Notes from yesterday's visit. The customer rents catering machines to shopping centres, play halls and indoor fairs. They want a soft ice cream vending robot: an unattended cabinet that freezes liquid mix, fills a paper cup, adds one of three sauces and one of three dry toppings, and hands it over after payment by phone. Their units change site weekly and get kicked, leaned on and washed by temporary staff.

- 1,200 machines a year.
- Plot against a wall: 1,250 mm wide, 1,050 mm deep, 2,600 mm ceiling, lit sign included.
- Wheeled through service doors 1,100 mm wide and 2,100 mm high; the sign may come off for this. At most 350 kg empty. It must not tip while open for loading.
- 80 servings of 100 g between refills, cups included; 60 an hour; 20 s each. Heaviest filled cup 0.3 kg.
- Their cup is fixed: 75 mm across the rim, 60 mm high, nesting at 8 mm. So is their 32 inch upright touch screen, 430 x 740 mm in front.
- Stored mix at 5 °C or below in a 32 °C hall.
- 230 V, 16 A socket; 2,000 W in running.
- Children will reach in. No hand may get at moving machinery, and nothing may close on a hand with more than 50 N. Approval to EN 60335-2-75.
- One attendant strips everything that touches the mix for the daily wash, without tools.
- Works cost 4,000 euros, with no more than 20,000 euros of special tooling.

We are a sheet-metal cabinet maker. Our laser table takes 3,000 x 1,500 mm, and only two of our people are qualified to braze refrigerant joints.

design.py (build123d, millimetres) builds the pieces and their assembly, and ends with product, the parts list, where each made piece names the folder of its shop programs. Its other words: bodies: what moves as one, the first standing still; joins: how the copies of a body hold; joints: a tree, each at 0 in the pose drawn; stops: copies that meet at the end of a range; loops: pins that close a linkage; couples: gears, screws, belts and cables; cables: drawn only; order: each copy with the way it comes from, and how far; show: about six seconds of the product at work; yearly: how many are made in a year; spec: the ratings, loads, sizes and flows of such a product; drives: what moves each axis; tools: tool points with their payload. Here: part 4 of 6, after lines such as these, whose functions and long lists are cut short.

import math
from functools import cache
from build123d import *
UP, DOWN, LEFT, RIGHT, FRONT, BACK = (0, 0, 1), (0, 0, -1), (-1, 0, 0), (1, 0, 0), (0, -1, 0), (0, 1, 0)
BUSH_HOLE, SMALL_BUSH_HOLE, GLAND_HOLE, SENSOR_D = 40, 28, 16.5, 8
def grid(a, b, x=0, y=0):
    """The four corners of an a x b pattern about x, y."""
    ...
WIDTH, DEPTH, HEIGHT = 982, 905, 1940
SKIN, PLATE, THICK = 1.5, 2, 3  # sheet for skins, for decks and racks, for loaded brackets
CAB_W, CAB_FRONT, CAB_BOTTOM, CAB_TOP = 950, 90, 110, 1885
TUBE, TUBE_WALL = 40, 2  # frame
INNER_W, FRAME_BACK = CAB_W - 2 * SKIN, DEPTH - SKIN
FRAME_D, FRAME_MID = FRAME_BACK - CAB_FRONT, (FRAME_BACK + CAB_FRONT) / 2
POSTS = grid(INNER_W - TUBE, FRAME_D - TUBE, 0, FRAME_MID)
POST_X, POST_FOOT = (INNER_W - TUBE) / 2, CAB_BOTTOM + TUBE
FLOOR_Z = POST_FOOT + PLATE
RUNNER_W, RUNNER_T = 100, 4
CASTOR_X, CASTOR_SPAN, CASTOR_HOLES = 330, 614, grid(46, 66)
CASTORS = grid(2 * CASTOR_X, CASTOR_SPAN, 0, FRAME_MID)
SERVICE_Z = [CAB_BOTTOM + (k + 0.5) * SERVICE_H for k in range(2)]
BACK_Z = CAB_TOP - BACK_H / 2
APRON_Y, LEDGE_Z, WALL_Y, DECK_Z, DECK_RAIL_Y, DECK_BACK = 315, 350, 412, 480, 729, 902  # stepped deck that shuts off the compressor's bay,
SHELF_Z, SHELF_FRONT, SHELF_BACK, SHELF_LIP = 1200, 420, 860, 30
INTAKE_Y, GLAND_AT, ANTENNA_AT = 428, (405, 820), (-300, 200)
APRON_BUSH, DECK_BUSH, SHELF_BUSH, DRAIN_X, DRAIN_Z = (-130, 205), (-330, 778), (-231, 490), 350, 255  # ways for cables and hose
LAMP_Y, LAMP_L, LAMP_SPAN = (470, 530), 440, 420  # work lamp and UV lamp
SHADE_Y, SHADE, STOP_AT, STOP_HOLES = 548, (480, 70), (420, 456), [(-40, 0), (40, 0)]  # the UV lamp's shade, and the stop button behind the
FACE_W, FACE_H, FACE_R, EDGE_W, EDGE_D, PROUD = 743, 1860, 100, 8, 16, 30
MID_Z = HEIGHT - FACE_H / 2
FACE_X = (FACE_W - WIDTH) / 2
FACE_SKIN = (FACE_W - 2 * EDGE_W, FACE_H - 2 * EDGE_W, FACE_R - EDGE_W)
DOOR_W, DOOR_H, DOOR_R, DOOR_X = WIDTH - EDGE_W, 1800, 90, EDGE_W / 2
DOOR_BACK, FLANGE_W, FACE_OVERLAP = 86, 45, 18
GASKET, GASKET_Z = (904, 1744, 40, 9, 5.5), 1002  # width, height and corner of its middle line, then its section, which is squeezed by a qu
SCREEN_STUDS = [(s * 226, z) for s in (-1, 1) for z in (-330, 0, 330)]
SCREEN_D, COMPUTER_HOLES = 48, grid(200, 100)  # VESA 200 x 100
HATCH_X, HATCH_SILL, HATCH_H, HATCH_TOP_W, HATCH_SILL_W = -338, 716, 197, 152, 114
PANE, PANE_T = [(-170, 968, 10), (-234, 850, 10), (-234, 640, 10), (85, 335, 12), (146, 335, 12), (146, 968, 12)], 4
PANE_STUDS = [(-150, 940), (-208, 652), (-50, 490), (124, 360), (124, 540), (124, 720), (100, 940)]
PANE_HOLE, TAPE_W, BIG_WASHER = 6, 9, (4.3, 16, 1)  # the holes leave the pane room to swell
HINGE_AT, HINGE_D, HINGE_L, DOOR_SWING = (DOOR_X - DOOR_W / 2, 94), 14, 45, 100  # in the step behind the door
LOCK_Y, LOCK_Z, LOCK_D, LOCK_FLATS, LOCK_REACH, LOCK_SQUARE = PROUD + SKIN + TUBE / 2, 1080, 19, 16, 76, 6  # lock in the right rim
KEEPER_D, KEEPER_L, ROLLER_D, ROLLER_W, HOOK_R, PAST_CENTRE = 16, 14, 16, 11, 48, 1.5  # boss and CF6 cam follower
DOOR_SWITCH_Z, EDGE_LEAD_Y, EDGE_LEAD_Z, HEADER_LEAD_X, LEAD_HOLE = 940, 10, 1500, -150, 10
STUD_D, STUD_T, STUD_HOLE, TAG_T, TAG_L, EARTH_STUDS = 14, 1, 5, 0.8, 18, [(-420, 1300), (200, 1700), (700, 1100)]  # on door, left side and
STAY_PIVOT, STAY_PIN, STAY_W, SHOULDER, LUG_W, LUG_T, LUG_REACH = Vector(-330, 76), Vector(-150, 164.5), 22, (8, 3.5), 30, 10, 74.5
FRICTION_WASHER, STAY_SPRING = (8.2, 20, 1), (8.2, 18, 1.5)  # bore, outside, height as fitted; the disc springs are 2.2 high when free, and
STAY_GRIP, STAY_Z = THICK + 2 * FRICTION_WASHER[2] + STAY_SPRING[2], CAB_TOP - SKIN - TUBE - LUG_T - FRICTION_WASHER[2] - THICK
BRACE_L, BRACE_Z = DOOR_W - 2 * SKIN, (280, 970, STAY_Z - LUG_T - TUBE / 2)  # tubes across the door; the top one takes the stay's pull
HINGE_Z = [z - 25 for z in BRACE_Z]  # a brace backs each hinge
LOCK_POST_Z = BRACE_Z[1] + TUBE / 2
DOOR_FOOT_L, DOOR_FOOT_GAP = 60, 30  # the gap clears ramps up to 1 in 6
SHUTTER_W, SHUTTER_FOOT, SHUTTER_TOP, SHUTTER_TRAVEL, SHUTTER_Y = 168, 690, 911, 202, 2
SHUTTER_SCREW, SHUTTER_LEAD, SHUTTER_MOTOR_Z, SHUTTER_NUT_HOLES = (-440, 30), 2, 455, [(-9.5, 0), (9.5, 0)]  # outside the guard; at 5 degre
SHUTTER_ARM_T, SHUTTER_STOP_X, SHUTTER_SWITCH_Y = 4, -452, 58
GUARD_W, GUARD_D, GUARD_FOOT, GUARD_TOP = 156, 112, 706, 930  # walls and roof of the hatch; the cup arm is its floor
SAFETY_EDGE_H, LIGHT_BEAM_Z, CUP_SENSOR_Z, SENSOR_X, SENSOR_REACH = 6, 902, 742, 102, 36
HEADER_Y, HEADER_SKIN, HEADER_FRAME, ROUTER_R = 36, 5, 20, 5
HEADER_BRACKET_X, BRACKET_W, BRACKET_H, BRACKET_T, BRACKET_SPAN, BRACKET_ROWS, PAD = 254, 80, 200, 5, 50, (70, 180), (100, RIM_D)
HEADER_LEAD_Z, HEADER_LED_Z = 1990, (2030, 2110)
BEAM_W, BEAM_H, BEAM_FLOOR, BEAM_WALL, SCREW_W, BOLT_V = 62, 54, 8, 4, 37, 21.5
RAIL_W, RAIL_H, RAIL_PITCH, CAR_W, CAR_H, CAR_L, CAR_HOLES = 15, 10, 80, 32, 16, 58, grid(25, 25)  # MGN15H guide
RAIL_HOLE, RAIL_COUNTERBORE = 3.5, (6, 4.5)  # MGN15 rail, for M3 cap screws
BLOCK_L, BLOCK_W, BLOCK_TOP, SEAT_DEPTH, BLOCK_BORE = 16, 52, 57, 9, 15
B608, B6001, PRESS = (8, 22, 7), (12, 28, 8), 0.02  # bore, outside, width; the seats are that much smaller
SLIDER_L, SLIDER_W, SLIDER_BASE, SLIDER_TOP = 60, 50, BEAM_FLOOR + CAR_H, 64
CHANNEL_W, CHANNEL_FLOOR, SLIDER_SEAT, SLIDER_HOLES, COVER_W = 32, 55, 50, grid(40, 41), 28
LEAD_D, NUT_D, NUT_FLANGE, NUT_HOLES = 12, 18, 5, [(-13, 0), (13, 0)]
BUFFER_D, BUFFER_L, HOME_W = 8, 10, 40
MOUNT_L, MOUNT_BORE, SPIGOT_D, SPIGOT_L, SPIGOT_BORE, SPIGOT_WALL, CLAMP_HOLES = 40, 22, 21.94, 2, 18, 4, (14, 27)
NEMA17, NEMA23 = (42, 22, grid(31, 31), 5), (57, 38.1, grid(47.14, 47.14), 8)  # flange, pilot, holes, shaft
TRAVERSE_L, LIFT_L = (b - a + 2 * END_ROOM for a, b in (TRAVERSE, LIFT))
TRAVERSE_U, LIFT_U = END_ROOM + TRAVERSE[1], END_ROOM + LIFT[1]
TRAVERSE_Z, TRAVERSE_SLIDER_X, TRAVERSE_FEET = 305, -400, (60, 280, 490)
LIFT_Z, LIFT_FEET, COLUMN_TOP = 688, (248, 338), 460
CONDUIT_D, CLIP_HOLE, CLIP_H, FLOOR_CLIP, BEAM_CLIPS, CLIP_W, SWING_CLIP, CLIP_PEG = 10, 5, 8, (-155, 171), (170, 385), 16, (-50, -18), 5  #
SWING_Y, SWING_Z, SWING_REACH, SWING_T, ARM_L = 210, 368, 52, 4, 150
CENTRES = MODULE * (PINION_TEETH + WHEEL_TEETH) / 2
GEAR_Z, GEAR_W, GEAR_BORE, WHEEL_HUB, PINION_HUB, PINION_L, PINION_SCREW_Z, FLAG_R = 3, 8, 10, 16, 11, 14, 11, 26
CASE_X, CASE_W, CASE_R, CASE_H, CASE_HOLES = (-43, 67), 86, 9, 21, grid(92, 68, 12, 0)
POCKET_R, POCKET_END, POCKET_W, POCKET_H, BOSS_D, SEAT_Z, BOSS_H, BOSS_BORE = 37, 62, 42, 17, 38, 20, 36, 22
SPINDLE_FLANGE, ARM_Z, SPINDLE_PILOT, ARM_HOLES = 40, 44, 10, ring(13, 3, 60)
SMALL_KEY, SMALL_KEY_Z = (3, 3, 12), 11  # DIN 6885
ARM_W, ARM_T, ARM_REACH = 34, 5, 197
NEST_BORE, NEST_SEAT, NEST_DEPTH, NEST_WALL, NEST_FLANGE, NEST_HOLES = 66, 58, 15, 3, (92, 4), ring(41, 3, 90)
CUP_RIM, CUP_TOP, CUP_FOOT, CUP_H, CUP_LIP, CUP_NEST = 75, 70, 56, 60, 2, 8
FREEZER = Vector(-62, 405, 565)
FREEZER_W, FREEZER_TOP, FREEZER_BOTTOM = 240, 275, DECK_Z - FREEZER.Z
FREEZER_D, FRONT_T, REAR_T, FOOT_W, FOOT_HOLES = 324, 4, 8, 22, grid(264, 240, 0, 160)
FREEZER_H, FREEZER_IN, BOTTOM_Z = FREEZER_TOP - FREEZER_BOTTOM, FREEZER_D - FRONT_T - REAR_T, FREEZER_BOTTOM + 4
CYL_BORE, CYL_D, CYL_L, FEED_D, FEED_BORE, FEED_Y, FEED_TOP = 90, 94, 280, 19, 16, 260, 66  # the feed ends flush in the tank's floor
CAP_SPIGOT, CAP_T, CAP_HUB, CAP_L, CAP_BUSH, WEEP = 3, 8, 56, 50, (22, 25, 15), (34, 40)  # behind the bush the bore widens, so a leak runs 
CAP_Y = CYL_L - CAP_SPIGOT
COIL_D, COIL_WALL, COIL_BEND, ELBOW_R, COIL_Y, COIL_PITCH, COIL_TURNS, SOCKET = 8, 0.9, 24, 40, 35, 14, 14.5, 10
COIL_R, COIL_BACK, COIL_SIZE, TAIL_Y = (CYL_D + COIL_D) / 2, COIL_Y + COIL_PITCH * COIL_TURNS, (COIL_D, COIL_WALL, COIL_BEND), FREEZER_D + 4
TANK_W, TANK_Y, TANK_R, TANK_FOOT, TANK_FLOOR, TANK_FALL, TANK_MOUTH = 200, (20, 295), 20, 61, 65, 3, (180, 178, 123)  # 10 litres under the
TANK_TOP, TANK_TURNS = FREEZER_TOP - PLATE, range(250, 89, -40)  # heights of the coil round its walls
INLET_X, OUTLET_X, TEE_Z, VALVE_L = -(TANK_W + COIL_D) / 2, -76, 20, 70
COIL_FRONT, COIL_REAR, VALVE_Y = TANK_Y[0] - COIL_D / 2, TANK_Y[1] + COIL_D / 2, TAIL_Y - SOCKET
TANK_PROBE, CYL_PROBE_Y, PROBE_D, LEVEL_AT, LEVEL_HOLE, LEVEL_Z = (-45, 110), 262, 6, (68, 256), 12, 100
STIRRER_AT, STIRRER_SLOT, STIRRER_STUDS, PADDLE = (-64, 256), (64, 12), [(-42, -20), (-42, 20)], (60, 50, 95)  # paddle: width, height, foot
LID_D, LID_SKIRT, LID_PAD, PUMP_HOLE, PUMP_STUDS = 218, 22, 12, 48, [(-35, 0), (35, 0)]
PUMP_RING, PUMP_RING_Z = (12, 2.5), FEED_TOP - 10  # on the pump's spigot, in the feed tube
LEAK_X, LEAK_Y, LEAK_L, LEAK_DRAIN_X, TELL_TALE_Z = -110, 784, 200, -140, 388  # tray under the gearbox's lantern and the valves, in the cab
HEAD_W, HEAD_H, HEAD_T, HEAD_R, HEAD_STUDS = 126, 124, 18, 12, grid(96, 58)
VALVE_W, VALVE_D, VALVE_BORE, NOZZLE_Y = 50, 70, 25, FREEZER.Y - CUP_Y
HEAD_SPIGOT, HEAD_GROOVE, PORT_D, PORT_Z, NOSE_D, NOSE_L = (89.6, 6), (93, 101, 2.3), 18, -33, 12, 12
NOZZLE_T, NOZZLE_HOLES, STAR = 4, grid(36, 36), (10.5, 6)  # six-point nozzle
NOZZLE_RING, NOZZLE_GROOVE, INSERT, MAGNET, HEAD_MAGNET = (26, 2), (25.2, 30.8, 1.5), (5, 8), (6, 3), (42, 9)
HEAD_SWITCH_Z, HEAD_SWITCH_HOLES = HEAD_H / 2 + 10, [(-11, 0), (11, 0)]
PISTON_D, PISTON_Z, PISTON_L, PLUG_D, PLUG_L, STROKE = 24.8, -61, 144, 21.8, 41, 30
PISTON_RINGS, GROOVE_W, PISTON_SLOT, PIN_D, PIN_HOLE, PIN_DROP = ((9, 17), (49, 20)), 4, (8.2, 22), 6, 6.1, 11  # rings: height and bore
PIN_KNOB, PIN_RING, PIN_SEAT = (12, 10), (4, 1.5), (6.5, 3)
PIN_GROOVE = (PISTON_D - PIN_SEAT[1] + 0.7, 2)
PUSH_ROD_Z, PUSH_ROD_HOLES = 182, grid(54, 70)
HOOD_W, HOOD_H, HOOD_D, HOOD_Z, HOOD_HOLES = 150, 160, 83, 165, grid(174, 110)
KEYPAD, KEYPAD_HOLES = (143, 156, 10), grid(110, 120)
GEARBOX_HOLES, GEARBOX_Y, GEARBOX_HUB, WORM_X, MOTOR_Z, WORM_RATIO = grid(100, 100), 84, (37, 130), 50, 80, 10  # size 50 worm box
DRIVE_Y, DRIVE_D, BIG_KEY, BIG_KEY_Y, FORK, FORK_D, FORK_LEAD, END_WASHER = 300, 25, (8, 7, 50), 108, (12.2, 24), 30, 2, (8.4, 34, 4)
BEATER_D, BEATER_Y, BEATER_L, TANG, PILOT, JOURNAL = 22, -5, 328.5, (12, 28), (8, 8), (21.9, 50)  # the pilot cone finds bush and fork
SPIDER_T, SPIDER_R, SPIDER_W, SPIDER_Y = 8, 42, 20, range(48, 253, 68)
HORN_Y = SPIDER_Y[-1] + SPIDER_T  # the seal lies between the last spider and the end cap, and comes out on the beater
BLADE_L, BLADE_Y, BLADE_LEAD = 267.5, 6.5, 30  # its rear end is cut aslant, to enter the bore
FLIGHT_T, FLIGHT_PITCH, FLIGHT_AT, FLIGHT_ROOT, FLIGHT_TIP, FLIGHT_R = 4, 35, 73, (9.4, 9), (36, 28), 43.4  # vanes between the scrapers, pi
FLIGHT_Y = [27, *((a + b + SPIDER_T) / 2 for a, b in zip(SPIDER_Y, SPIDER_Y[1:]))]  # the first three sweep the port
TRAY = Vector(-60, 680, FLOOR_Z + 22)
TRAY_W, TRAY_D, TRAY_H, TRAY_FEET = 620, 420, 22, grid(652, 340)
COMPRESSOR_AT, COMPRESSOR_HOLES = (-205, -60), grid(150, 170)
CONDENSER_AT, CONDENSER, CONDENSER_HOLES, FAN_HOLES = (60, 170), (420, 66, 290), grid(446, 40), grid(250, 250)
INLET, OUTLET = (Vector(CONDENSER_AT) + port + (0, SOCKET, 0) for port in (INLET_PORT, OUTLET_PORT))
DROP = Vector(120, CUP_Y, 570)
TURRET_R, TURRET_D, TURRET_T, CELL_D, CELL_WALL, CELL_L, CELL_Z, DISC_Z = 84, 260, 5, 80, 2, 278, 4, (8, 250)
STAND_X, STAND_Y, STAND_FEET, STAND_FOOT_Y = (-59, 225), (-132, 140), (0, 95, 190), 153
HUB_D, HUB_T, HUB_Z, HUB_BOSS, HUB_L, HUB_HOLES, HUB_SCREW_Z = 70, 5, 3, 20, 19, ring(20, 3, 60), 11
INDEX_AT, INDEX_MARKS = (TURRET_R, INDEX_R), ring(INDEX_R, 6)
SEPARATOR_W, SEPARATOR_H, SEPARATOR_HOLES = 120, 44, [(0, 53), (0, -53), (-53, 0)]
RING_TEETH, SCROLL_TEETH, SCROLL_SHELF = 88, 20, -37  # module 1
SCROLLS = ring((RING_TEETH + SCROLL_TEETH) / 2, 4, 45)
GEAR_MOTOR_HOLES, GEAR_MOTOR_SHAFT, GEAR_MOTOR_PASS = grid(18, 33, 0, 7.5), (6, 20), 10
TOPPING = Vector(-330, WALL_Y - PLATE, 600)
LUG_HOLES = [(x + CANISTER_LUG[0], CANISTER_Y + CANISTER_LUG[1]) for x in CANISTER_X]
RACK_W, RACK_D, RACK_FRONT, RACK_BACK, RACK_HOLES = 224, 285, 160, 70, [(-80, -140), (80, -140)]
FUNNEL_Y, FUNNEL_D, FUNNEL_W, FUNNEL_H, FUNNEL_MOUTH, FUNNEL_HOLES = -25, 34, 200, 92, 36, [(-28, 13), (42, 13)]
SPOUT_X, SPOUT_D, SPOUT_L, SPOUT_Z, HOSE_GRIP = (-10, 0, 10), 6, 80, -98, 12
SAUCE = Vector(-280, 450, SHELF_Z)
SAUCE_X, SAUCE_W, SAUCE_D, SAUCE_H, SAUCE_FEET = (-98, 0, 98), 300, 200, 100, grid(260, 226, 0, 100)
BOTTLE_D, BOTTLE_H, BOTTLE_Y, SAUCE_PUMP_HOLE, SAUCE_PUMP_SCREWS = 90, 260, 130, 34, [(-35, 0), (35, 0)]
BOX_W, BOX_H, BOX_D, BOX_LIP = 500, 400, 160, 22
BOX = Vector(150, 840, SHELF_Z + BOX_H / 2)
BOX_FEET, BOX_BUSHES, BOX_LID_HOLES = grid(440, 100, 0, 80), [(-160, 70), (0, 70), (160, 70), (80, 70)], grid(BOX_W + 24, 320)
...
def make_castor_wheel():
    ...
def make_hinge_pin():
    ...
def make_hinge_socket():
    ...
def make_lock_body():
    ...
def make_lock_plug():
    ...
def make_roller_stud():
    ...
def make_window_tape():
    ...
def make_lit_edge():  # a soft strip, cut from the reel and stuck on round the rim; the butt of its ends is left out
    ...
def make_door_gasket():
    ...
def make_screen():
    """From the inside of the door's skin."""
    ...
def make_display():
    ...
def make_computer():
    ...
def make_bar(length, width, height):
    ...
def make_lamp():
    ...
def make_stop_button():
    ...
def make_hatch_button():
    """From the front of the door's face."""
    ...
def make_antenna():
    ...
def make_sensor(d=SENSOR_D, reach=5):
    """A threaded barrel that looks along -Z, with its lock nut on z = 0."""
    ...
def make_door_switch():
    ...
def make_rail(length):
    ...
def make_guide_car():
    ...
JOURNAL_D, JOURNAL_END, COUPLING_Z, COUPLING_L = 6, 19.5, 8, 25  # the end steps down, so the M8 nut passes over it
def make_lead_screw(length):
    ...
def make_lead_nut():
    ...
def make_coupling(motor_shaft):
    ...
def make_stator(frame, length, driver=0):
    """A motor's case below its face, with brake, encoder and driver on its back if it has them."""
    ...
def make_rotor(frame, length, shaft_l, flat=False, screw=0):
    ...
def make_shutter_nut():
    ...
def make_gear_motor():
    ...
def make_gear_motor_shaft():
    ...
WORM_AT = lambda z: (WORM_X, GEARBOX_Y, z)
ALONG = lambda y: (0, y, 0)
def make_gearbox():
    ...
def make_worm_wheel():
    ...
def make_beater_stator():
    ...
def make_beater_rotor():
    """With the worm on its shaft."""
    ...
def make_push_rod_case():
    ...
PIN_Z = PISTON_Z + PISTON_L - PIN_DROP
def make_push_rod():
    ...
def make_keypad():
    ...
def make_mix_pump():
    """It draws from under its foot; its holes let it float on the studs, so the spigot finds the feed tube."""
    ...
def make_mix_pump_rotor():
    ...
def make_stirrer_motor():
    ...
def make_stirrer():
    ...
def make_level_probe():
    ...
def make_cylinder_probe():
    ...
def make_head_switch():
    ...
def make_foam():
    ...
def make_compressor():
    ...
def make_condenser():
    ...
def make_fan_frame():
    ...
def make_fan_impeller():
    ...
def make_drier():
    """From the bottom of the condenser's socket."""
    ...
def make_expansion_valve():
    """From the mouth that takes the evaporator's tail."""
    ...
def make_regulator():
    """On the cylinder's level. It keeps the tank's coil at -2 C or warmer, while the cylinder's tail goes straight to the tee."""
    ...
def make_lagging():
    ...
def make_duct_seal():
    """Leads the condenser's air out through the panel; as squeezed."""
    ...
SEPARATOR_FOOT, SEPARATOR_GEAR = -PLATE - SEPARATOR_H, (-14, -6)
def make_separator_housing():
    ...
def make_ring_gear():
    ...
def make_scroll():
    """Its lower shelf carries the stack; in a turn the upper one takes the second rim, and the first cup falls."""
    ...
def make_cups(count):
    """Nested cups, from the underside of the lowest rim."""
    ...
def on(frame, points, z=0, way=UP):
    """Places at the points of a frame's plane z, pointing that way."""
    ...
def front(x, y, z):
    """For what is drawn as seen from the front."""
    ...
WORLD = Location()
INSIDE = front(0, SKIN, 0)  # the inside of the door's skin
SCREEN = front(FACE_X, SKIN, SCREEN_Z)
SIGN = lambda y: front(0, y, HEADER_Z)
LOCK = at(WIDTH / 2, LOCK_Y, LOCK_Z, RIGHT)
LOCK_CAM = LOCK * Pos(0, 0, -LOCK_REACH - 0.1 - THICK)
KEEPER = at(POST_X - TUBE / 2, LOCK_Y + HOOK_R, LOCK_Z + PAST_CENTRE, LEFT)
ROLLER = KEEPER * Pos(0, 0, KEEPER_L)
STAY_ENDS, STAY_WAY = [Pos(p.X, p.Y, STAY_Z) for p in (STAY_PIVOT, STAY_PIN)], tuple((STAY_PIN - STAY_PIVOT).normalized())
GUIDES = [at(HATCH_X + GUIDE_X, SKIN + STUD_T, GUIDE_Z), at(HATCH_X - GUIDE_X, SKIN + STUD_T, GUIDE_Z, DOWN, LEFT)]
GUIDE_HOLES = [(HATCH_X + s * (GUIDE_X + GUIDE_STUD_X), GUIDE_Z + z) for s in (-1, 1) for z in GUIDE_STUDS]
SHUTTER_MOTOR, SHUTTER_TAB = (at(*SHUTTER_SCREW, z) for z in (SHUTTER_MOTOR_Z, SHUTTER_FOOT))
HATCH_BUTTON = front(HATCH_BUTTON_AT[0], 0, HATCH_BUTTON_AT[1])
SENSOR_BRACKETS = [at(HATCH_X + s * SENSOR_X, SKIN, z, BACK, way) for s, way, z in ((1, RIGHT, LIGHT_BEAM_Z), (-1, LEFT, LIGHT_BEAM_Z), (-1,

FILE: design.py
SENSOR_BRACKETS += [front(DROP.X + 125, WALL_Y, SWING_Z + 70), at(POST_X - TUBE / 2, CAB_FRONT + 1, DOOR_SWITCH_Z, LEFT),
                    at(DOOR_X - BRACE_L / 2, SHUTTER_SWITCH_Y, SHUTTER_FOOT + SHUTTER_ARM_T + 3.5, RIGHT, UP)]
SENSORS = [bracket * at(THICK, 0, SENSOR_REACH, RIGHT) for bracket in SENSOR_BRACKETS]
HEADER_BRACKETS = [Pos(x, BRACKET_Y, HEADER_Z) for x in BRACKET_X]

MODULES = {"traverse": (at(TRAVERSE_X, APRON_Y, TRAVERSE_Z, FRONT, LEFT), TRAVERSE_L, TRAVERSE_U),  # base, length, slider
           "lift": (at(LIFT_X, SWING_Y, LIFT_Z, RIGHT, DOWN), LIFT_L, LIFT_U)}
BASE = {axis: base for axis, (base, _, _) in MODULES.items()}
NEAR = {axis: base * at(0, 0, SCREW_W, LEFT, FRONT) for axis, base in BASE.items()}
FAR = {axis: base * at(length, 0, SCREW_W, RIGHT) for axis, (base, length, _) in MODULES.items()}
SLIDER = {axis: base * Pos(u, 0, 0) for axis, (base, _, u) in MODULES.items()}
LEAD_NUT = {axis: slider * at(-SLIDER_L / 2, 0, SCREW_W, LEFT) for axis, slider in SLIDER.items()}
STEPPER = {axis: end * at(0, 0, MOUNT_L, DOWN) for axis, end in NEAR.items()}
BLOCKS = [end[axis] for axis in MODULES for end in (NEAR, FAR)]
SWINGER = Pos(HATCH_X, SWING_Y, SWING_Z)
SWING_MOTOR = SWINGER * Pos(CENTRES, 0, -SWING_T)
STATORS = {"traverse": (STEPPER["traverse"] * Rot(0, 0, 90), NEMA23, 76, 24), "lift": (STEPPER["lift"] * Rot(0, 0, -90), NEMA17, 48, 50),  # place, frame, length, driver
           "swing": (SWING_MOTOR * Rot(0, 0, 180), NEMA17, 40, 20), "shutter": (SHUTTER_MOTOR, NEMA17, 40, 20)}
HOMES = [SLIDER["traverse"] * at(0, BEAM_W / 2, HOME_W, BACK), SLIDER["lift"] * at(0, -BEAM_W / 2, HOME_W, FRONT), SWINGER * at(0, -FLAG_R, -SWING_T, DOWN)]

COLD, COLD_FRONT, COLD_REAR = Pos(FREEZER), front(*FREEZER), front(*FREEZER + ALONG(FREEZER_D))
AXIS = lambda y: COLD * at(0, y, 0, BACK)  # on the cylinder's axis
VALVE, PUMP = COLD * Pos(0, -NOZZLE_Y, 0), COLD * Pos(0, FEED_Y, FREEZER_TOP)
GEARBOX, HOOD = COLD * Pos(ALONG(FREEZER_D)), COLD_FRONT * Pos(0, HOOD_Z, 0)
STIRRER, LEVEL, HEAD_SWITCH = COLD * Pos(*STIRRER_AT, FREEZER_TOP), COLD * Pos(*LEVEL_AT, FREEZER_TOP), COLD_FRONT * Pos(HEAD_MAGNET[0], HEAD_SWITCH_Z, 0)
PROBES = [COLD_REAR * at(*TANK_PROBE, 0, DOWN), COLD * at(FREEZER_W / 2, CYL_PROBE_Y, 0, RIGHT)]
EXPANSION, REGULATOR = COLD * Pos(INLET_X, VALVE_Y, COIL_R), COLD * Pos(OUTLET_X, VALVE_Y, 0)
FLIGHTS = [AXIS(y) * Rot(0, 0, FLIGHT_AT + a) * Rot(FLIGHT_PITCH, 0, 0) * Pos(0, 0, -FLIGHT_T / 2) for a in (0, 120, 240) for y in FLIGHT_Y]
UNIT, COMPRESSOR, COOLER = Pos(TRAY), Pos(TRAY + COMPRESSOR_AT), Pos(TRAY + CONDENSER_AT)
FAN = COOLER * front(0, -CONDENSER[1] / 2, CONDENSER[2] / 2)
STAND, TURRET, RACK, SAUCES = Pos(DROP), Pos(DROP + (TURRET_R, 0, 0)), Pos(TOPPING), Pos(SAUCE)
SCROLL_AT = [STAND * Pos(x, y, 0) * Rot(0, 0, 45 + 90 * k) for k, (x, y) in enumerate(SCROLLS)]
SEPARATOR_MOTOR = SCROLL_AT[0] * at(0, 0, SEPARATOR_FOOT, UP, FRONT)
TURRET_TURN = TURRET * Rot(0, 0, -90)  # its set screw meets the flat of the motor's shaft
INDEX, STOP = STAND * at(*INDEX_AT, -PLATE, DOWN), at(*STOP_AT, SHELF_Z - PLATE, DOWN)
SAUCE_PUMPS = [SAUCES * front(x, 0, SAUCE_H / 2) for x in SAUCE_X]
CHUTES = [RACK * Plane((s * (FUNNEL_W + FUNNEL_MOUTH) / 4, FUNNEL_Y - FUNNEL_D / 2, (FUNNEL[0][1] + FUNNEL[1][1]) / 2),
                       (s * FUNNEL_SLOPE.X, 0, FUNNEL_SLOPE.Y), (s * FUNNEL_SLOPE.Y, 0, -FUNNEL_SLOPE.X)).location for s in (-1, 1)]
SPOUT_Y = FUNNEL_Y - FUNNEL_D - SKIN - SPOUT_D / 2
CASE, LAMPS = front(*BOX), [at(BOX.X, y, SHELF_Z - PLATE, DOWN) for y in LAMP_Y]
BOARD_SEAT = CASE * Pos(*BOARD_AT, 0)
EARTHS = [at(EARTH_STUDS[0][0], SKIN, EARTH_STUDS[0][1], BACK, LEFT), at(-INNER_W / 2, *EARTH_STUDS[1], RIGHT, FRONT), at(INNER_W / 2, *EARTH_STUDS[2], LEFT, FRONT),
          CASE * Pos(*BOX_EARTH, PLATE), CASE * at(*LID_EARTH, BOX_D, DOWN, LEFT)]

PIN = VALVE * at(-PISTON_D / 2, 0, PIN_Z, RIGHT)
BUSHES = [*on(front(0, APRON_Y, 0), [APRON_BUSH, (DRAIN_X, DRAIN_Z)]), Pos(*DECK_BUSH, DECK_Z), Pos(*SHELF_BUSH, SHELF_Z),
          *on(CASE * front(0, -BOX_H / 2, 0), BOX_BUSHES, -PLATE, DOWN)]
STUD_NUTS = [*on(SCREEN, SCREEN_STUDS, -STUD_T - 2, DOWN), *(at(x, GUARD_Y + SKIN * (z > GUARD_FOOT), z, BACK) for x, z in GUIDE_HOLES),
             *(earth * Pos(0, 0, STUD_T + 2 * TAG_T) for earth in EARTHS), *on(STAND, SEPARATOR_HOLES, -PLATE - 8, DOWN),
             *on(INSIDE, PANE_STUDS, -STUD_T - PANE_T - BIG_WASHER[2], DOWN)]
SHUTTER_STOPS = on(INSIDE, [(SHUTTER_STOP_X, SHUTTER_FOOT + z) for z in (SHUTTER_ARM_T + STUD_D / 2, -SHUTTER_TRAVEL - STUD_D / 2)], 0, DOWN)
CLIPS = [Pos(*FLOOR_CLIP, FLOOR_Z), *(BASE["lift"] * at(u, -BEAM_W / 2, CLIP_W, FRONT) for u in BEAM_CLIPS[::-1]), SWINGER * at(SWING_T - SWING_REACH, *SWING_CLIP, RIGHT, UP)]
BUFFERS = [end * at(BOLT_V, 0, -BLOCK_L, DOWN) for end in BLOCKS]
LEAD_BUSHES = [Pos(HEADER_LEAD_X, DOOR_BACK - SKIN - 9, HEADER_Z), at(FACE_X + FACE_SKIN[0] / 2 - SKIN, EDGE_LEAD_Y, EDGE_LEAD_Z, LEFT)]


def module_fixings(axis):
    base, length, _ = MODULES[axis]
    return {f"{axis} rail": ("Cap screw M3x12", on(base, rail_holes(length), BEAM_FLOOR + RAIL_H - RAIL_COUNTERBORE[1])),
            f"{axis} nut": ("Cap screw M3x12", on(LEAD_NUT[axis], NUT_HOLES, NUT_FLANGE)),
            f"{axis} mount": ("Cap screw M3x25" if axis == "traverse" else "Cap screw M3x60", on(NEAR[axis], NEMA17[2], -BLOCK_L, DOWN)),
            f"{axis} blocks": ("Cap screw M5x55", on(base, block_holes(length), BLOCK_TOP)),
            f"{axis} slider": ("Cap screw M3x30", on(SLIDER[axis], CAR_HOLES, SLIDER_SEAT)),
            f"{axis} cover": ("Button screw M3x6", on(base, cover_holes(length), BLOCK_TOP + SKIN)),
            f"{axis} load": ("Cap screw M4x10", on(SLIDER[axis], SLIDER_HOLES, SLIDER_TOP + (THICK if axis == "traverse" else SWING_T)))}


# Each set of screws: its piece and its places. Those of carrier, beater drive, compressor, fan, stay and lock, and the set screws, go in with thread-locker.
FIXINGS = {
    "castors": ("Bolt M8x16", [p for x, y in CASTORS for p in on(Pos(x, y, CAB_BOTTOM), CASTOR_HOLES, -4, DOWN)]),
    "service panels": ("Button screw M4x12", [p for z in SERVICE_Z for p in on(at(0, DEPTH, z, BACK), SERVICE_HOLES)]),
    "back": ("Button screw M4x12", on(at(0, DEPTH, BACK_Z, BACK), BACK_HOLES)),
    "lock cam": ("Button screw M4x8", on(LOCK_CAM, [(0, 0)], 0, DOWN)),
    "lamps": ("Button screw M4x6", [p for lamp in LAMPS for p in on(lamp, grid(LAMP_SPAN, 0)[:2], 2)]),
    "stop button": ("Button screw M4x6", on(STOP, STOP_HOLES, 2)),
    "computer": ("Button screw M4x8", on(SCREEN, COMPUTER_HOLES, -SCREEN_D - 2, DOWN)),
    "shutter motor": ("Button screw M3x6", on(SHUTTER_MOTOR, NEMA17[2], PLATE)),
    "shutter nut": ("Button screw M3x8", on(SHUTTER_TAB, SHUTTER_NUT_HOLES, SHUTTER_ARM_T)),
    "header back": ("Button screw M4x10", on(SIGN(HEADER_BACK_Y), HEADER_HOLES, HEADER_SKIN)),
    "header front": ("Button screw M4x14", on(SIGN(HEADER_BACK_Y), FRAME_HOLES, 0, DOWN)),
    "header": ("Sunk screw M5x12", [p for bracket in HEADER_BRACKETS for p in on(bracket, FOOT_SCREWS, BRACKET_T)]),
    **module_fixings("traverse"), **module_fixings("lift"),
    "traverse motor": ("Cap screw M4x12", on(STEPPER["traverse"], NEMA23[2], -5, DOWN)),
    "traverse feet": ("Cap screw M5x14", on(BASE["traverse"], TRAVERSE_HOLES, BEAM_FLOOR)),
    "lift feet": ("Cap screw M5x10", on(BASE["lift"], LIFT_HOLES, -THICK, DOWN)),
    "swing motor": ("Button screw M3x8", on(SWING_MOTOR, NEMA17[2], SWING_T)),
    "swing housing": ("Cap screw M4x10", on(SWINGER, CASE_HOLES, -SWING_T, DOWN)),
    "swing wheel": ("Button screw M4x8", on(SWINGER, [(0, 0)], GEAR_Z - 1, DOWN)),
    "arm": ("Button screw M4x10", on(SWINGER, ARM_HOLES, ARM_Z + ARM_T)),
    "nest": ("Button screw M4x8", on(SWINGER * Pos(0, -ARM_L, 0), NEST_HOLES, ARM_Z - NEST_FLANGE[1], DOWN)),
    "compressor": ("Bolt M6x30", on(COMPRESSOR, COMPRESSOR_HOLES, 20)),
    "condenser": ("Button screw M4x8", on(COOLER, CONDENSER_HOLES, 2)),
    "fan": ("Button screw M4x8", on(FAN, FAN_HOLES, 2)),
    "unit": ("Cap screw M4x8", on(UNIT, TRAY_FEET, THICK - TRAY_H)),
    "freezer": ("Button screw M4x6", on(COLD, FOOT_HOLES, FREEZER_BOTTOM + SKIN)),
    "gearbox": ("Bolt M8x16", on(AXIS(FREEZER_D), GEARBOX_HOLES, 9)),
    "drive shaft": ("Bolt M8x20", on(AXIS(FREEZER_D), [(0, 0)], GEARBOX_HUB[1] + END_WASHER[2])),
    "nozzle": ("Thumb screw M4x8", on(VALVE, NOZZLE_HOLES, -HEAD_H / 2 - NOZZLE_T, DOWN)),
    "push rod": ("Cap screw M4x8", on(COLD_FRONT * Pos(0, PUSH_ROD_Z, 0), PUSH_ROD_HOLES, 4)),
    "head switch": ("Cap screw M3x12", on(HEAD_SWITCH, HEAD_SWITCH_HOLES, 8)),
    "keypad": ("Button screw M4x6", on(HOOD, KEYPAD_HOLES, HOOD_D - PLATE, DOWN)),
    "hood": ("Button screw M4x6", on(HOOD, HOOD_HOLES, PLATE)),
    "turret motor": ("Button screw M3x6", on(STAND * TURRET_MOTOR, GEAR_MOTOR_HOLES, PLATE)),
    "turret": ("Button screw M4x10", on(TURRET_TURN, HUB_HOLES, DISC_Z[0] + TURRET_T)),
    "cup stand": ("Button screw M4x6", on(STAND, [(x, STAND_FOOT_Y) for x in STAND_FEET], DECK_Z + PLATE - DROP.Z)),
    "auger motors": ("Button screw M3x6", [p for motor in AUGER_MOTORS for p in on(RACK * motor, GEAR_MOTOR_HOLES, PLATE)]),
    "funnel": ("Button screw M4x6", on(RACK, FUNNEL_HOLES, SKIN)),
    "canisters": ("Thumb screw M4x8", on(RACK, LUG_HOLES, THICK)),
    "topping rack": ("Button screw M4x6", on(RACK * front(0, 0, 0), RACK_HOLES)),
    "sauce pumps": ("Button screw M4x8", [p for pump in SAUCE_PUMPS for p in on(pump, SAUCE_PUMP_SCREWS, 3)]),
    "sauce rack": ("Button screw M4x6", on(SAUCES, SAUCE_FEET, PLATE)),
    "switchgear": ("Button screw M4x6", on(CASE, DIN_HOLES, PLATE + 1)),
    "board": ("Button screw M3x6", on(BOARD_SEAT, BOARD_HOLES, STANDOFF_L + BOARD[2])),
    "box": ("Button screw M4x6", on(CASE * front(0, -BOX_H / 2, 0), BOX_FEET, PLATE)),
    "box lid": ("Button screw M4x6", on(CASE, BOX_LID_HOLES, BOX_D + SKIN)),
}

# The sets that end in a nut fixed in sheet: the nut, how deep under the screw's head it stands, and the copies that carry it, screw by screw
NUTS = {
    "castors": ("Weld nut", 4 + RUNNER_T, [f"Runner-{1 + (x > 0)}" for x, _ in CASTORS for _ in CASTOR_HOLES]),
    "service panels": ("Rivet nut", SKIN, [f"Post-{3 + (x < 0)}" for x, _ in SERVICE_HOLES * 2]),
    "back": ("Rivet nut", SKIN, [f"Post-{3 + (x < 0)}" for x, _ in BACK_HOLES]),
    "traverse feet": ("Clinch nut M5", BEAM_FLOOR + PLATE, ["Deck-1"]),
    "compressor": ("Clinch nut M6", 20 + THICK, ["Unit tray-1"]),
    **{key: ("Clinch nut M4", t + (THICK if host == "Unit tray" else PLATE), [f"{host}-1"]) for key, t, host in (
        ("condenser", 2, "Unit tray"), ("unit", THICK, "Floor"), ("freezer", SKIN, "Deck"), ("cup stand", PLATE, "Deck"), ("topping rack", PLATE, "Deck"),
        ("lamps", 2, "Shelf"), ("stop button", 2, "Shelf"), ("sauce rack", PLATE, "Shelf"), ("funnel", SKIN, "Topping rack"), ("canisters", THICK, "Topping rack"),
        ("sauce pumps", 3, "Sauce rack"), ("switchgear", 1, "Electrical box"), ("box", PLATE, "Electrical box"), ("box lid", SKIN, "Electrical box"))},
}
NUT_SETS = {key: (nut, [place * at(0, 0, -depth, DOWN) for place in FIXINGS[key][1]]) for key, (nut, depth, _) in NUTS.items()}


def copies(piece, places):
    return [place * piece for place in places]


def places(name):
    return [place for piece, spots in (*FIXINGS.values(), *NUT_SETS.values()) if piece == name for place in spots]


def screws(name):
    return copies(make_screw(name), places(name))


def each(name, first, last=None):
    """The names of copies 1 to first, or first to last."""
    return [f"{name}-{k}" for k in (range(first, last + 1) if last else range(1, first + 1))]


def fixed(*sets, among=FIXINGS):
    """The names of the screws of these sets, or of their nuts."""
    names, count = {}, {}
    for key, (piece, spots) in among.items():
        names[key] = each(piece, count.get(piece, 0) + 1, count.get(piece, 0) + len(spots))
        count[piece] = count.get(piece, 0) + len(spots)
    return [name for key in sets for name in names[key]]


RAILS = [*((y, z) for z in (CAB_BOTTOM + TUBE / 2, CAB_TOP - SKIN - TUBE / 2) for _, y in POSTS[1:3]), (DECK_RAIL_Y, DECK_Z - PLATE - TUBE / 2)]

if __name__ == "__main__":
    assembly = Compound(children=[
        *copies(make_cross_rail(), [at(-INNER_W / 2, y, z, RIGHT, FRONT) for y, z in RAILS]),  # Cross rail
        *copies(make_post(), on(WORLD, POSTS, POST_FOOT)),  # Post
        *copies(make_runner(), [Pos(s * CASTOR_X, FRAME_MID, CAB_BOTTOM) for s in (-1, 1)]),  # Runner
        Pos(0, FRAME_MID, FLOOR_Z) * make_floor(),  # Floor-1
        Pos(0, FRAME_MID, CAB_TOP) * make_roof(),  # Roof-1
        *copies(make_side(), [at(s * INNER_W / 2, (CAB_FRONT + DEPTH) / 2, (CAB_TOP + CAB_BOTTOM) / 2, way) for s, way in ((-1, LEFT), (1, RIGHT))]),  # Side
        front(0, DEPTH, BACK_Z) * make_back(),  # Back-1
        *copies(make_service_panel(), [front(0, DEPTH, z) for z in SERVICE_Z]),  # Service panel
        Pos(0, APRON_Y, FLOOR_Z) * make_deck(),  # Deck-1
        Pos(0, SHELF_FRONT, SHELF_Z) * make_shelf(),  # Shelf-1
        KEEPER * make_keeper(),  # Keeper-1
        ROLLER * make_roller_stud(),  # Roller stud-1
        ROLLER * Pos(0, 0, 0.65) * ring_piece(8.05, ROLLER_D, ROLLER_W),  # Keeper roller-1
        *copies(make_clinch_nut(4), places("Clinch nut M4")),  # Clinch nut M4
        *copies(make_clinch_nut(5), places("Clinch nut M5")),  # Clinch nut M5
        *copies(make_clinch_nut(6), places("Clinch nut M6")),  # Clinch nut M6
        *copies(make_rivet_nut(), places("Rivet nut")),  # Rivet nut
        *copies(make_nut(8, 14, 6.5), places("Weld nut")),  # Weld nut
        *copies(make_castor_plate(), on(WORLD, CASTORS, CAB_BOTTOM)),  # Castor plate
        *copies(make_castor_fork(), on(WORLD, CASTORS, CAB_BOTTOM)),  # Castor fork
        *copies(make_castor_wheel(), [p * front(*AXLE) for p in on(WORLD, CASTORS, CAB_BOTTOM)]),  # Castor wheel
        *copies(make_hinge_pin(), [Pos(*HINGE_AT, z) for z in HINGE_Z]),  # Hinge pin
        at(*GLAND_AT, POST_FOOT, DOWN) * make_gland(),  # Gland-1
        Pos(*ANTENNA_AT, CAB_TOP) * make_antenna(),  # Antenna-1
        *copies(make_nut(16, 22, 5), [Pos(*GLAND_AT, FLOOR_Z), at(*ANTENNA_AT, CAB_TOP - SKIN, DOWN)]),  # Gland nut
        *copies(make_cable_bush(BUSH_HOLE), BUSHES),  # Cable bush
        *copies(make_cable_bush(SMALL_BUSH_HOLE), [HOOD * at(-HOOD_W / 2, 0, HOOD_D / 2, LEFT), STAND * STAND_BUSH,
                                                    front(LEAK_DRAIN_X, WALL_Y, TELL_TALE_Z)]),  # Small bush
        LAMPS[0] * make_lamp(),  # Work lamp-1
        LAMPS[1] * make_lamp(),  # UV lamp-1
        front(BOX.X, SHADE_Y + PLATE, SHELF_Z - PLATE - SHADE[1] / 2) * make_lamp_shade(),  # Lamp shade-1
        STOP * make_stop_button(),  # Stop button-1
        SENSORS[4] * make_door_switch(),  # Door switch-1

        front(FACE_X, SKIN, MID_Z) * make_door_face(),  # Door face-1
        *copies(make_face_rim(), [front(FACE_X, PROUD, MID_Z) * Rot(0, 0, a) for a in (0, 180)]),  # Face rim
        front(DOOR_X, PROUD + SKIN, MID_Z) * make_door_panel(),  # Door panel-1
        front(DOOR_X, DOOR_BACK - SKIN, MID_Z) * Rot(0, 0, 180) * make_left_rim(),  # Left rim-1
        front(DOOR_X, DOOR_BACK - SKIN, MID_Z) * make_right_rim(),  # Right rim-1
        front(DOOR_X, DOOR_BACK, MID_Z) * make_door_flange(),  # Door flange-1
        *copies(make_door_brace(), [at(DOOR_X - BRACE_L / 2, PROUD + SKIN + TUBE / 2, z, RIGHT, FRONT) for z in BRACE_Z]),  # Door brace
        *copies(make_hinge_block(), [front(DOOR_X + (TUBE - BRACE_L) / 2, DOOR_BACK - SKIN, z) for z in BRACE_Z]),  # Hinge block
        Pos(DOOR_X + DOOR_W / 2 - DOOR_R - DOOR_FOOT_L / 2, PAD_Y, DOOR_FOOT_GAP) * make_door_foot(),  # Door foot-1
        at(DOOR_X + (BRACE_L - TUBE) / 2, LOCK_Y, LOCK_POST_Z, UP, FRONT) * make_lock_post(),  # Lock post-1
        at(0, DOOR_BACK, GASKET_Z, BACK) * make_door_gasket(),  # Door gasket-1
        front(FACE_X, EDGE_D, MID_Z) * make_lit_edge(),  # Lit edge-1
        *copies(make_hinge_socket(), [Pos(*HINGE_AT, z) for z in HINGE_Z]),  # Hinge socket
        LOCK * make_lock_body(),  # Lock body-1
        LOCK * make_lock_plug(),  # Lock plug-1
        LOCK_CAM * make_lock_cam(),  # Lock cam-1
        *copies(make_stay_lug(), [STAY_ENDS[0] * Pos(0, 0, -LUG_T), STAY_ENDS[1] * Pos(0, 0, THICK + FRICTION_WASHER[2])]),  # Stay lug
        STAY_ENDS[0] * at(0, 0, 0, UP, STAY_WAY) * make_door_stay(),  # Door stay-1
        STAY_ENDS[0] * make_shoulder_screw(*SHOULDER),  # Shoulder screw-1
        STAY_ENDS[1] * at(0, 0, THICK + FRICTION_WASHER[2], DOWN) * make_shoulder_screw(SHOULDER[0], STAY_GRIP),  # Stay screw-1
        *copies(ring_piece(*FRICTION_WASHER), [STAY_ENDS[1] * Pos(0, 0, z) for z in (THICK, -FRICTION_WASHER[2])]),  # Friction washer
        STAY_ENDS[1] * at(0, 0, -FRICTION_WASHER[2], DOWN) * ring_piece(*STAY_SPRING),  # Disc springs-1
        LOCK * at(0, 0, -SKIN - TUBE, DOWN) * make_nut(LOCK_D, 22, 3),  # Lock nut-1
        HATCH_BUTTON * make_hatch_button(),  # Hatch button-1
        HATCH_BUTTON * at(0, 0, -SKIN, DOWN) * make_nut(LOCK_D, 22, 3),  # Lock nut-2
        *copies(make_cable_bush(LEAD_HOLE, SKIN), LEAD_BUSHES),  # Lead bush
        *copies(make_weld_stud(), [*on(SCREEN, SCREEN_STUDS, 0, DOWN), *on(INSIDE, GUIDE_HOLES, 0, DOWN), *SHUTTER_STOPS, *EARTHS,
                                   *on(INSIDE, PANE_STUDS, 0, DOWN)]),  # Weld stud
        *copies(make_shutter_stop(), [stop * Pos(0, 0, STUD_T) for stop in SHUTTER_STOPS]),  # Shutter stop
        *copies(make_flange_nut(), STUD_NUTS),  # Flange nut
        *copies(ring_piece(4.3, 8, TAG_T), [e * Pos(0, 0, STUD_T) for e in EARTHS]),  # Lock washer
        *copies(make_earth_tag(), [e * Pos(0, 0, STUD_T + TAG_T) for e in EARTHS]),  # Earth lug
        SCREEN * make_screen(),  # Screen-1
        SCREEN * make_display(),  # Display-1
        SCREEN * at(0, 0, -SCREEN_D, DOWN) * make_computer(),  # Computer-1
        front(0, SKIN + STUD_T, HATCH_SILL) * make_window_tape(),  # Window tape-1
        front(0, SKIN + STUD_T + PANE_T, HATCH_SILL) * make_window(),  # Window-1
        *copies(ring_piece(*BIG_WASHER), on(INSIDE, PANE_STUDS, -STUD_T - PANE_T, DOWN)),  # Window washer
        *copies(make_shutter_guide(), GUIDES),  # Shutter guide
        Pos(HATCH_X, GUARD_Y, GUARD_FOOT) * make_hatch_guard(),  # Hatch guard-1
        Pos(HATCH_X, SHUTTER_Y, SHUTTER_FOOT) * make_shutter(),  # Shutter-1
        SHUTTER_TAB * make_shutter_arm(),  # Shutter arm-1
        Pos(HATCH_X, SHUTTER_Y + 2, SHUTTER_TOP) * make_bar(SHUTTER_W - 14, 4, SAFETY_EDGE_H),  # Safety edge-1
        Pos(SHUTTER_SCREW[0], SKIN, SHUTTER_MOTOR_Z) * make_shutter_bracket(),  # Shutter bracket-1
        STATORS["shutter"][0] * make_stator(*STATORS["shutter"][1:]),  # Shutter stator-1
        SHUTTER_MOTOR * make_rotor(*STATORS["shutter"][1:3], 2.5, screw=SHUTTER_FOOT - SHUTTER_MOTOR_Z + 16),  # Shutter screw-1
        SHUTTER_TAB * make_shutter_nut(),  # Shutter nut-1
        *copies(make_sensor_bracket(), SENSOR_BRACKETS),  # Sensor bracket
        *copies(make_sensor(), SENSORS[:4]),  # Photo sensor
        SENSORS[5] * make_sensor(),  # Shutter switch-1

        SIGN(HEADER_Y + HEADER_SKIN) * make_header_face(),  # Header face-1
        SIGN(HEADER_BACK_Y - HEADER_SKIN) * make_header_frame(),  # Header frame-1
        SIGN(HEADER_BACK_Y) * make_header_back(),  # Header back-1
        SIGN(HEADER_Y) * make_sign_plaque(),  # Sign plaque-1
        SIGN(HEADER_Y) * make_sign_underline(),  # Sign underline-1
        *copies(make_bar(880, 12, 3), [front(0, HEADER_BACK_Y - HEADER_SKIN, z) for z in HEADER_LED_Z]),  # Header lamp
        *copies(make_header_bracket(), HEADER_BRACKETS),  # Header bracket
        *copies(make_header_pad(), [Pos(x, PAD_Y, HEADER_Z - SKIN - BRACKET_T) for x in BRACKET_X]),  # Header pad

        BASE["traverse"] * make_traverse_beam(),  # Traverse beam-1
        BASE["lift"] * make_lift_beam(),  # Lift beam-1
        BASE["traverse"] * Pos(0, 0, BEAM_FLOOR) * make_rail(TRAVERSE_L),  # Traverse rail-1
        BASE["lift"] * Pos(0, 0, BEAM_FLOOR) * make_rail(LIFT_L),  # Lift rail-1
        SLIDER["traverse"] * Pos(0, 0, BEAM_FLOOR) * make_guide_car(),  # Traverse car-1
        SLIDER["lift"] * Pos(0, 0, BEAM_FLOOR) * make_guide_car(),  # Lift car-1
        *copies(make_slider(), [slider * Pos(0, 0, SLIDER_BASE) for slider in SLIDER.values()]),  # Slider
        *copies(make_bearing_block(), BLOCKS),  # Bearing block
        *copies(make_outer_ring(*B608), [end * Pos(0, 0, -SEAT_DEPTH) for end in BLOCKS]),  # Screw bearing outer
        *copies(make_inner_ring(*B608), [end * Pos(0, 0, -SEAT_DEPTH) for end in BLOCKS]),  # Screw bearing inner
        *copies(make_pin(BUFFER_D, BUFFER_L), BUFFERS),  # Buffer
        NEAR["traverse"] * make_lead_screw(TRAVERSE_L),  # Traverse screw-1
        NEAR["lift"] * make_lead_screw(LIFT_L),  # Lift screw-1
        LEAD_NUT["traverse"] * make_lead_nut(),  # Traverse nut-1
        LEAD_NUT["lift"] * make_lead_nut(),  # Lift nut-1
        *copies(make_lock_nut(), [end * Pos(0, 0, B608[2] - SEAT_DEPTH) for end in NEAR.values()]),  # Bearing nut
        NEAR["traverse"] * Pos(0, 0, COUPLING_Z) * make_coupling(NEMA23[3]),  # Traverse coupling-1
        NEAR["lift"] * Pos(0, 0, COUPLING_Z) * make_coupling(NEMA17[3]),  # Lift coupling-1
        NEAR["traverse"] * make_traverse_mount(),  # Traverse mount-1
        NEAR["lift"] * make_lift_mount(),  # Lift mount-1
        STATORS["traverse"][0] * make_stator(*STATORS["traverse"][1:]),  # Traverse stator-1
        STEPPER["traverse"] * make_rotor(*STATORS["traverse"][1:3], 20),  # Traverse rotor-1
        STATORS["lift"][0] * make_stator(*STATORS["lift"][1:]),  # Lift stator-1
        STEPPER["lift"] * make_rotor(*STATORS["lift"][1:3], 20),  # Lift rotor-1
        BASE["traverse"] * Pos(0, 0, BLOCK_TOP) * make_traverse_cover(),  # Traverse cover-1
        BASE["lift"] * Pos(0, 0, BLOCK_TOP) * make_lift_cover(),  # Lift cover-1

        *copies(make_sensor(), HOMES),  # Home switch
        Pos(TRAVERSE_SLIDER_X, CARRIAGE_Y, TRAVERSE_Z) * make_column_bracket(),  # Column bracket-1
        SWINGER * make_swing_bracket(),  # Swing bracket-1
        SWINGER * make_swing_housing(),  # Swing housing-1
        *copies(make_outer_ring(*B6001), [SWINGER * Pos(0, 0, SEAT_Z + k * B6001[2]) for k in range(2)]),  # Swing bearing outer
        *copies(make_inner_ring(*B6001), [SWINGER * Pos(0, 0, SEAT_Z + k * B6001[2]) for k in range(2)]),  # Swing bearing inner
        SWINGER * make_swing_spindle(),  # Swing spindle-1
        SWINGER * at(GEAR_BORE / 2 - 1.8, 0, SMALL_KEY_Z, RIGHT, UP) * make_key(*SMALL_KEY),  # Swing key-1
        SWINGER * Pos(0, 0, GEAR_Z) * make_swing_wheel(),  # Swing wheel-1
        SWINGER * Pos(0, 0, GEAR_Z - 1) * ring_piece(*BIG_WASHER),  # Wheel washer-1
        SWINGER * Pos(CENTRES, 0, GEAR_Z - 1) * make_swing_pinion(),  # Swing pinion-1
        SWINGER * at(CENTRES + NEMA17[3] / 2 + 2.5, 0, GEAR_Z - 1 + PINION_SCREW_Z, RIGHT) * make_set_screw(3, 3),  # Pinion screw-1
        STATORS["swing"][0] * make_stator(*STATORS["swing"][1:]),  # Swing stator-1
        SWING_MOTOR * make_rotor(*STATORS["swing"][1:3], 20, flat=True),  # Swing rotor-1
        SWINGER * Pos(0, 0, ARM_Z) * make_cup_arm(),  # Cup arm-1
        SWINGER * Pos(0, -ARM_L, ARM_Z) * make_cup_nest(),  # Cup nest-1
        SWINGER * Pos(0, -ARM_L, ARM_Z - NEST_DEPTH + CUP_H - CUP_LIP) * make_cups(1),  # Cup-1
        *copies(make_conduit_clip(), CLIPS),  # Conduit clip

        COLD_FRONT * make_freezer_front(),  # Freezer front-1
        COLD_REAR * Pos(0, 0, REAR_T) * make_freezer_rear(),  # Freezer rear-1
        *copies(make_freezer_side(), [COLD * at(s * FREEZER_W / 2, FRONT_T + FREEZER_IN / 2, FREEZER_BOTTOM, UP, way) for s, way in ((-1, LEFT), (1, RIGHT))]),  # Freezer side
        COLD * Pos(0, 0, TANK_TOP) * make_freezer_top(),  # Freezer top-1
        COLD * Pos(0, 0, BOTTOM_Z) * make_freezer_bottom(),  # Freezer bottom-1
        *copies(make_pin(6, 35), on(COLD_FRONT, HEAD_STUDS, -FRONT_T)),  # Head stud
        *copies(make_pin(4, 16), [*on(PUMP, PUMP_STUDS, -PLATE), *on(STAND, SEPARATOR_HOLES, 0, DOWN), *on(STIRRER, STIRRER_STUDS, -PLATE)]),  # Flush stud
        *copies(make_knurled_nut(), on(PUMP, PUMP_STUDS, 4) + on(STIRRER, STIRRER_STUDS, 4)),  # Knurled nut
        AXIS(0) * make_cylinder(),  # Cylinder-1
        AXIS(CAP_Y) * make_end_cap(),  # End cap-1
        AXIS(CAP_Y) * ring_piece(*CAP_BUSH),  # Beater bush-1
        COLD * at(0, COIL_Y, 0, BACK, UP) * make_evaporator(),  # Evaporator-1
        COLD * Pos(0, FEED_Y, CYL_BORE / 2) * make_feed_tube(),  # Feed tube-1
        COLD * Pos(0, FEED_Y, TANK_FLOOR) * Rot(-TANK_FALL, 0, 0) * make_tank_floor(),  # Tank floor-1
        *copies(make_tank_side(), [COLD * Pos(0, TANK_MID, TANK_FOOT) * Rot(0, 0, a) for a in (180, 0)]),  # Tank side
        COLD * make_tank_coil(),  # Tank coil-1
        COLD * make_tank_feed(),  # Tank feed-1
        COLD * make_foam(),  # Foam-1
        PROBES[0] * make_sensor(PROBE_D, FREEZER_D - TANK_Y[1]),  # Probe-1
        PROBES[1] * make_cylinder_probe(),  # Cylinder probe-1
        LEVEL * make_level_probe(),  # Level probe-1
        COLD * Pos(0, 0, FREEZER_TOP) * make_tank_lid(),  # Tank lid-1
        COLD * Pos(0, TANK_MOUTH[2], FREEZER_TOP - LID_PAD) * make_lid_pad(),  # Lid pad-1
        STIRRER * make_stirrer_motor(),  # Stirrer motor-1
        STIRRER * make_stirrer(),  # Stirrer-1
        PUMP * make_mix_pump(),  # Mix pump-1
        PUMP * make_mix_pump_rotor(),  # Mix pump rotor-1
        COLD * Pos(0, FEED_Y, PUMP_RING_Z) * make_o_ring(*PUMP_RING),  # Pump ring-1
        AXIS(HORN_Y) * make_shaft_seal(),  # Shaft seal-1
        GEARBOX * make_gearbox(),  # Gearbox-1
        GEARBOX * make_worm_wheel(),  # Worm wheel-1
        GEARBOX * Pos(WORM_AT(MOTOR_Z)) * make_beater_stator(),  # Beater stator-1
        GEARBOX * Pos(WORM_AT(MOTOR_Z)) * make_beater_rotor(),  # Beater rotor-1
        AXIS(DRIVE_Y) * make_drive_shaft(),  # Drive shaft-1
        AXIS(DRIVE_Y) * at(DRIVE_D / 2 - 4, 0, BIG_KEY_Y, RIGHT, UP) * make_key(*BIG_KEY),  # Drive key-1
        AXIS(FREEZER_D + GEARBOX_HUB[1]) * ring_piece(*END_WASHER),  # Drive washer-1
        AXIS(BEATER_Y) * make_beater_shaft(),  # Beater shaft-1
        *copies(make_spider(), [AXIS(y) for y in SPIDER_Y]),  # Spider
        *copies(make_beater_flight(), FLIGHTS),  # Beater flight
        *copies(make_scraper(), [AXIS(BLADE_Y) * Rot(0, 0, a) * BLADE_HINGE for a in (0, 120, 240)]),  # Scraper
        COLD_FRONT * make_head(),  # Head-1
        COLD_FRONT * Pos(0, 0, HEAD_GROOVE[2] / 2) * make_o_ring(94, 3),  # Head ring-1
        *copies(make_hand_nut(), on(COLD_FRONT, HEAD_STUDS, HEAD_T)),  # Hand nut
        COLD_FRONT * front(HEAD_MAGNET[0], HEAD_H / 2, HEAD_MAGNET[1]) * make_pin(*MAGNET),  # Magnet-1
        HEAD_SWITCH * make_head_switch(),  # Head switch-1
        *copies(make_insert(), on(VALVE, NOZZLE_HOLES, -HEAD_H / 2, DOWN)),  # Insert
        VALVE * Pos(0, 0, (NOZZLE_GROOVE[2] - HEAD_H) / 2) * make_o_ring(*NOZZLE_RING),  # Nozzle ring-1
        VALVE * Pos(0, 0, -HEAD_H / 2 - NOZZLE_T) * make_nozzle(),  # Nozzle-1
        VALVE * Pos(0, 0, PISTON_Z) * make_piston(),  # Piston-1
        VALVE * Pos(0, 0, PISTON_Z + PISTON_RINGS[0][0]) * make_o_ring(PISTON_RINGS[0][1], 3),  # Plug ring-1
        VALVE * Pos(0, 0, PISTON_Z + PISTON_RINGS[1][0]) * make_o_ring(PISTON_RINGS[1][1], 3),  # Piston ring-1
        PIN * make_piston_pin(),  # Piston pin-1
        PIN * Pos(0, 0, PIN_GROOVE[0]) * make_o_ring(*PIN_RING),  # Pin ring-1
        COLD * Pos(0, 0, PUSH_ROD_Z) * make_push_rod_case(),  # Push rod case-1
        VALVE * Pos(0, 0, PUSH_ROD_Z) * make_push_rod(),  # Push rod-1
        HOOD * make_keypad_hood(),  # Keypad hood-1
        HOOD * Pos(0, 0, HOOD_D) * make_keypad(),  # Keypad-1

        UNIT * make_unit_tray(),  # Unit tray-1
        COMPRESSOR * make_compressor(),  # Compressor-1
        COOLER * make_condenser(),  # Condenser-1
        FAN * make_fan_frame(),  # Fan frame-1
        FAN * make_fan_impeller(),  # Fan impeller-1
        UNIT * front(*OUTLET) * make_drier(),  # Drier-1
        COOLER * at(0, CONDENSER[1] / 2, CONDENSER[2] / 2, BACK) * make_duct_seal(),  # Duct seal-1
        EXPANSION * make_expansion_valve(),  # Expansion valve-1
        REGULATOR * make_regulator(),  # Pressure regulator-1
        UNIT * make_lagging(),  # Lagging-1
        UNIT * make_suction_pipe(),  # Suction pipe-1
        UNIT * make_discharge_pipe(),  # Discharge pipe-1
        UNIT * make_liquid_pipe(),  # Liquid pipe-1

        STAND * make_cup_stand(),  # Cup stand-1
        STAND * make_separator_housing(),  # Separator housing-1
        STAND * Pos(0, 0, SEPARATOR_GEAR[0]) * Rot(0, 0, 180 / RING_TEETH) * make_ring_gear(),  # Ring gear-1
        *copies(make_scroll(), SCROLL_AT),  # Scroll
        SEPARATOR_MOTOR * make_gear_motor(),  # Separator motor-1
        SEPARATOR_MOTOR * Rot(0, 0, 90) * make_gear_motor_shaft(),  # Separator shaft-1
        STAND * TURRET_MOTOR * make_gear_motor(),  # Turret motor-1
        STAND * TURRET_MOTOR * make_gear_motor_shaft(),  # Turret shaft-1
        TURRET_TURN * make_turret_bearing(),  # Turret bearing-1
        INDEX * make_sensor(),  # Index switch-1
        STAND * Pos(*INDEX_AT, 0) * make_nut(SENSOR_D, 13, 3),  # Switch nut-1
        *copies(make_pin(*MAGNET), on(TURRET_TURN, INDEX_MARKS, DISC_Z[0])),  # Magnet
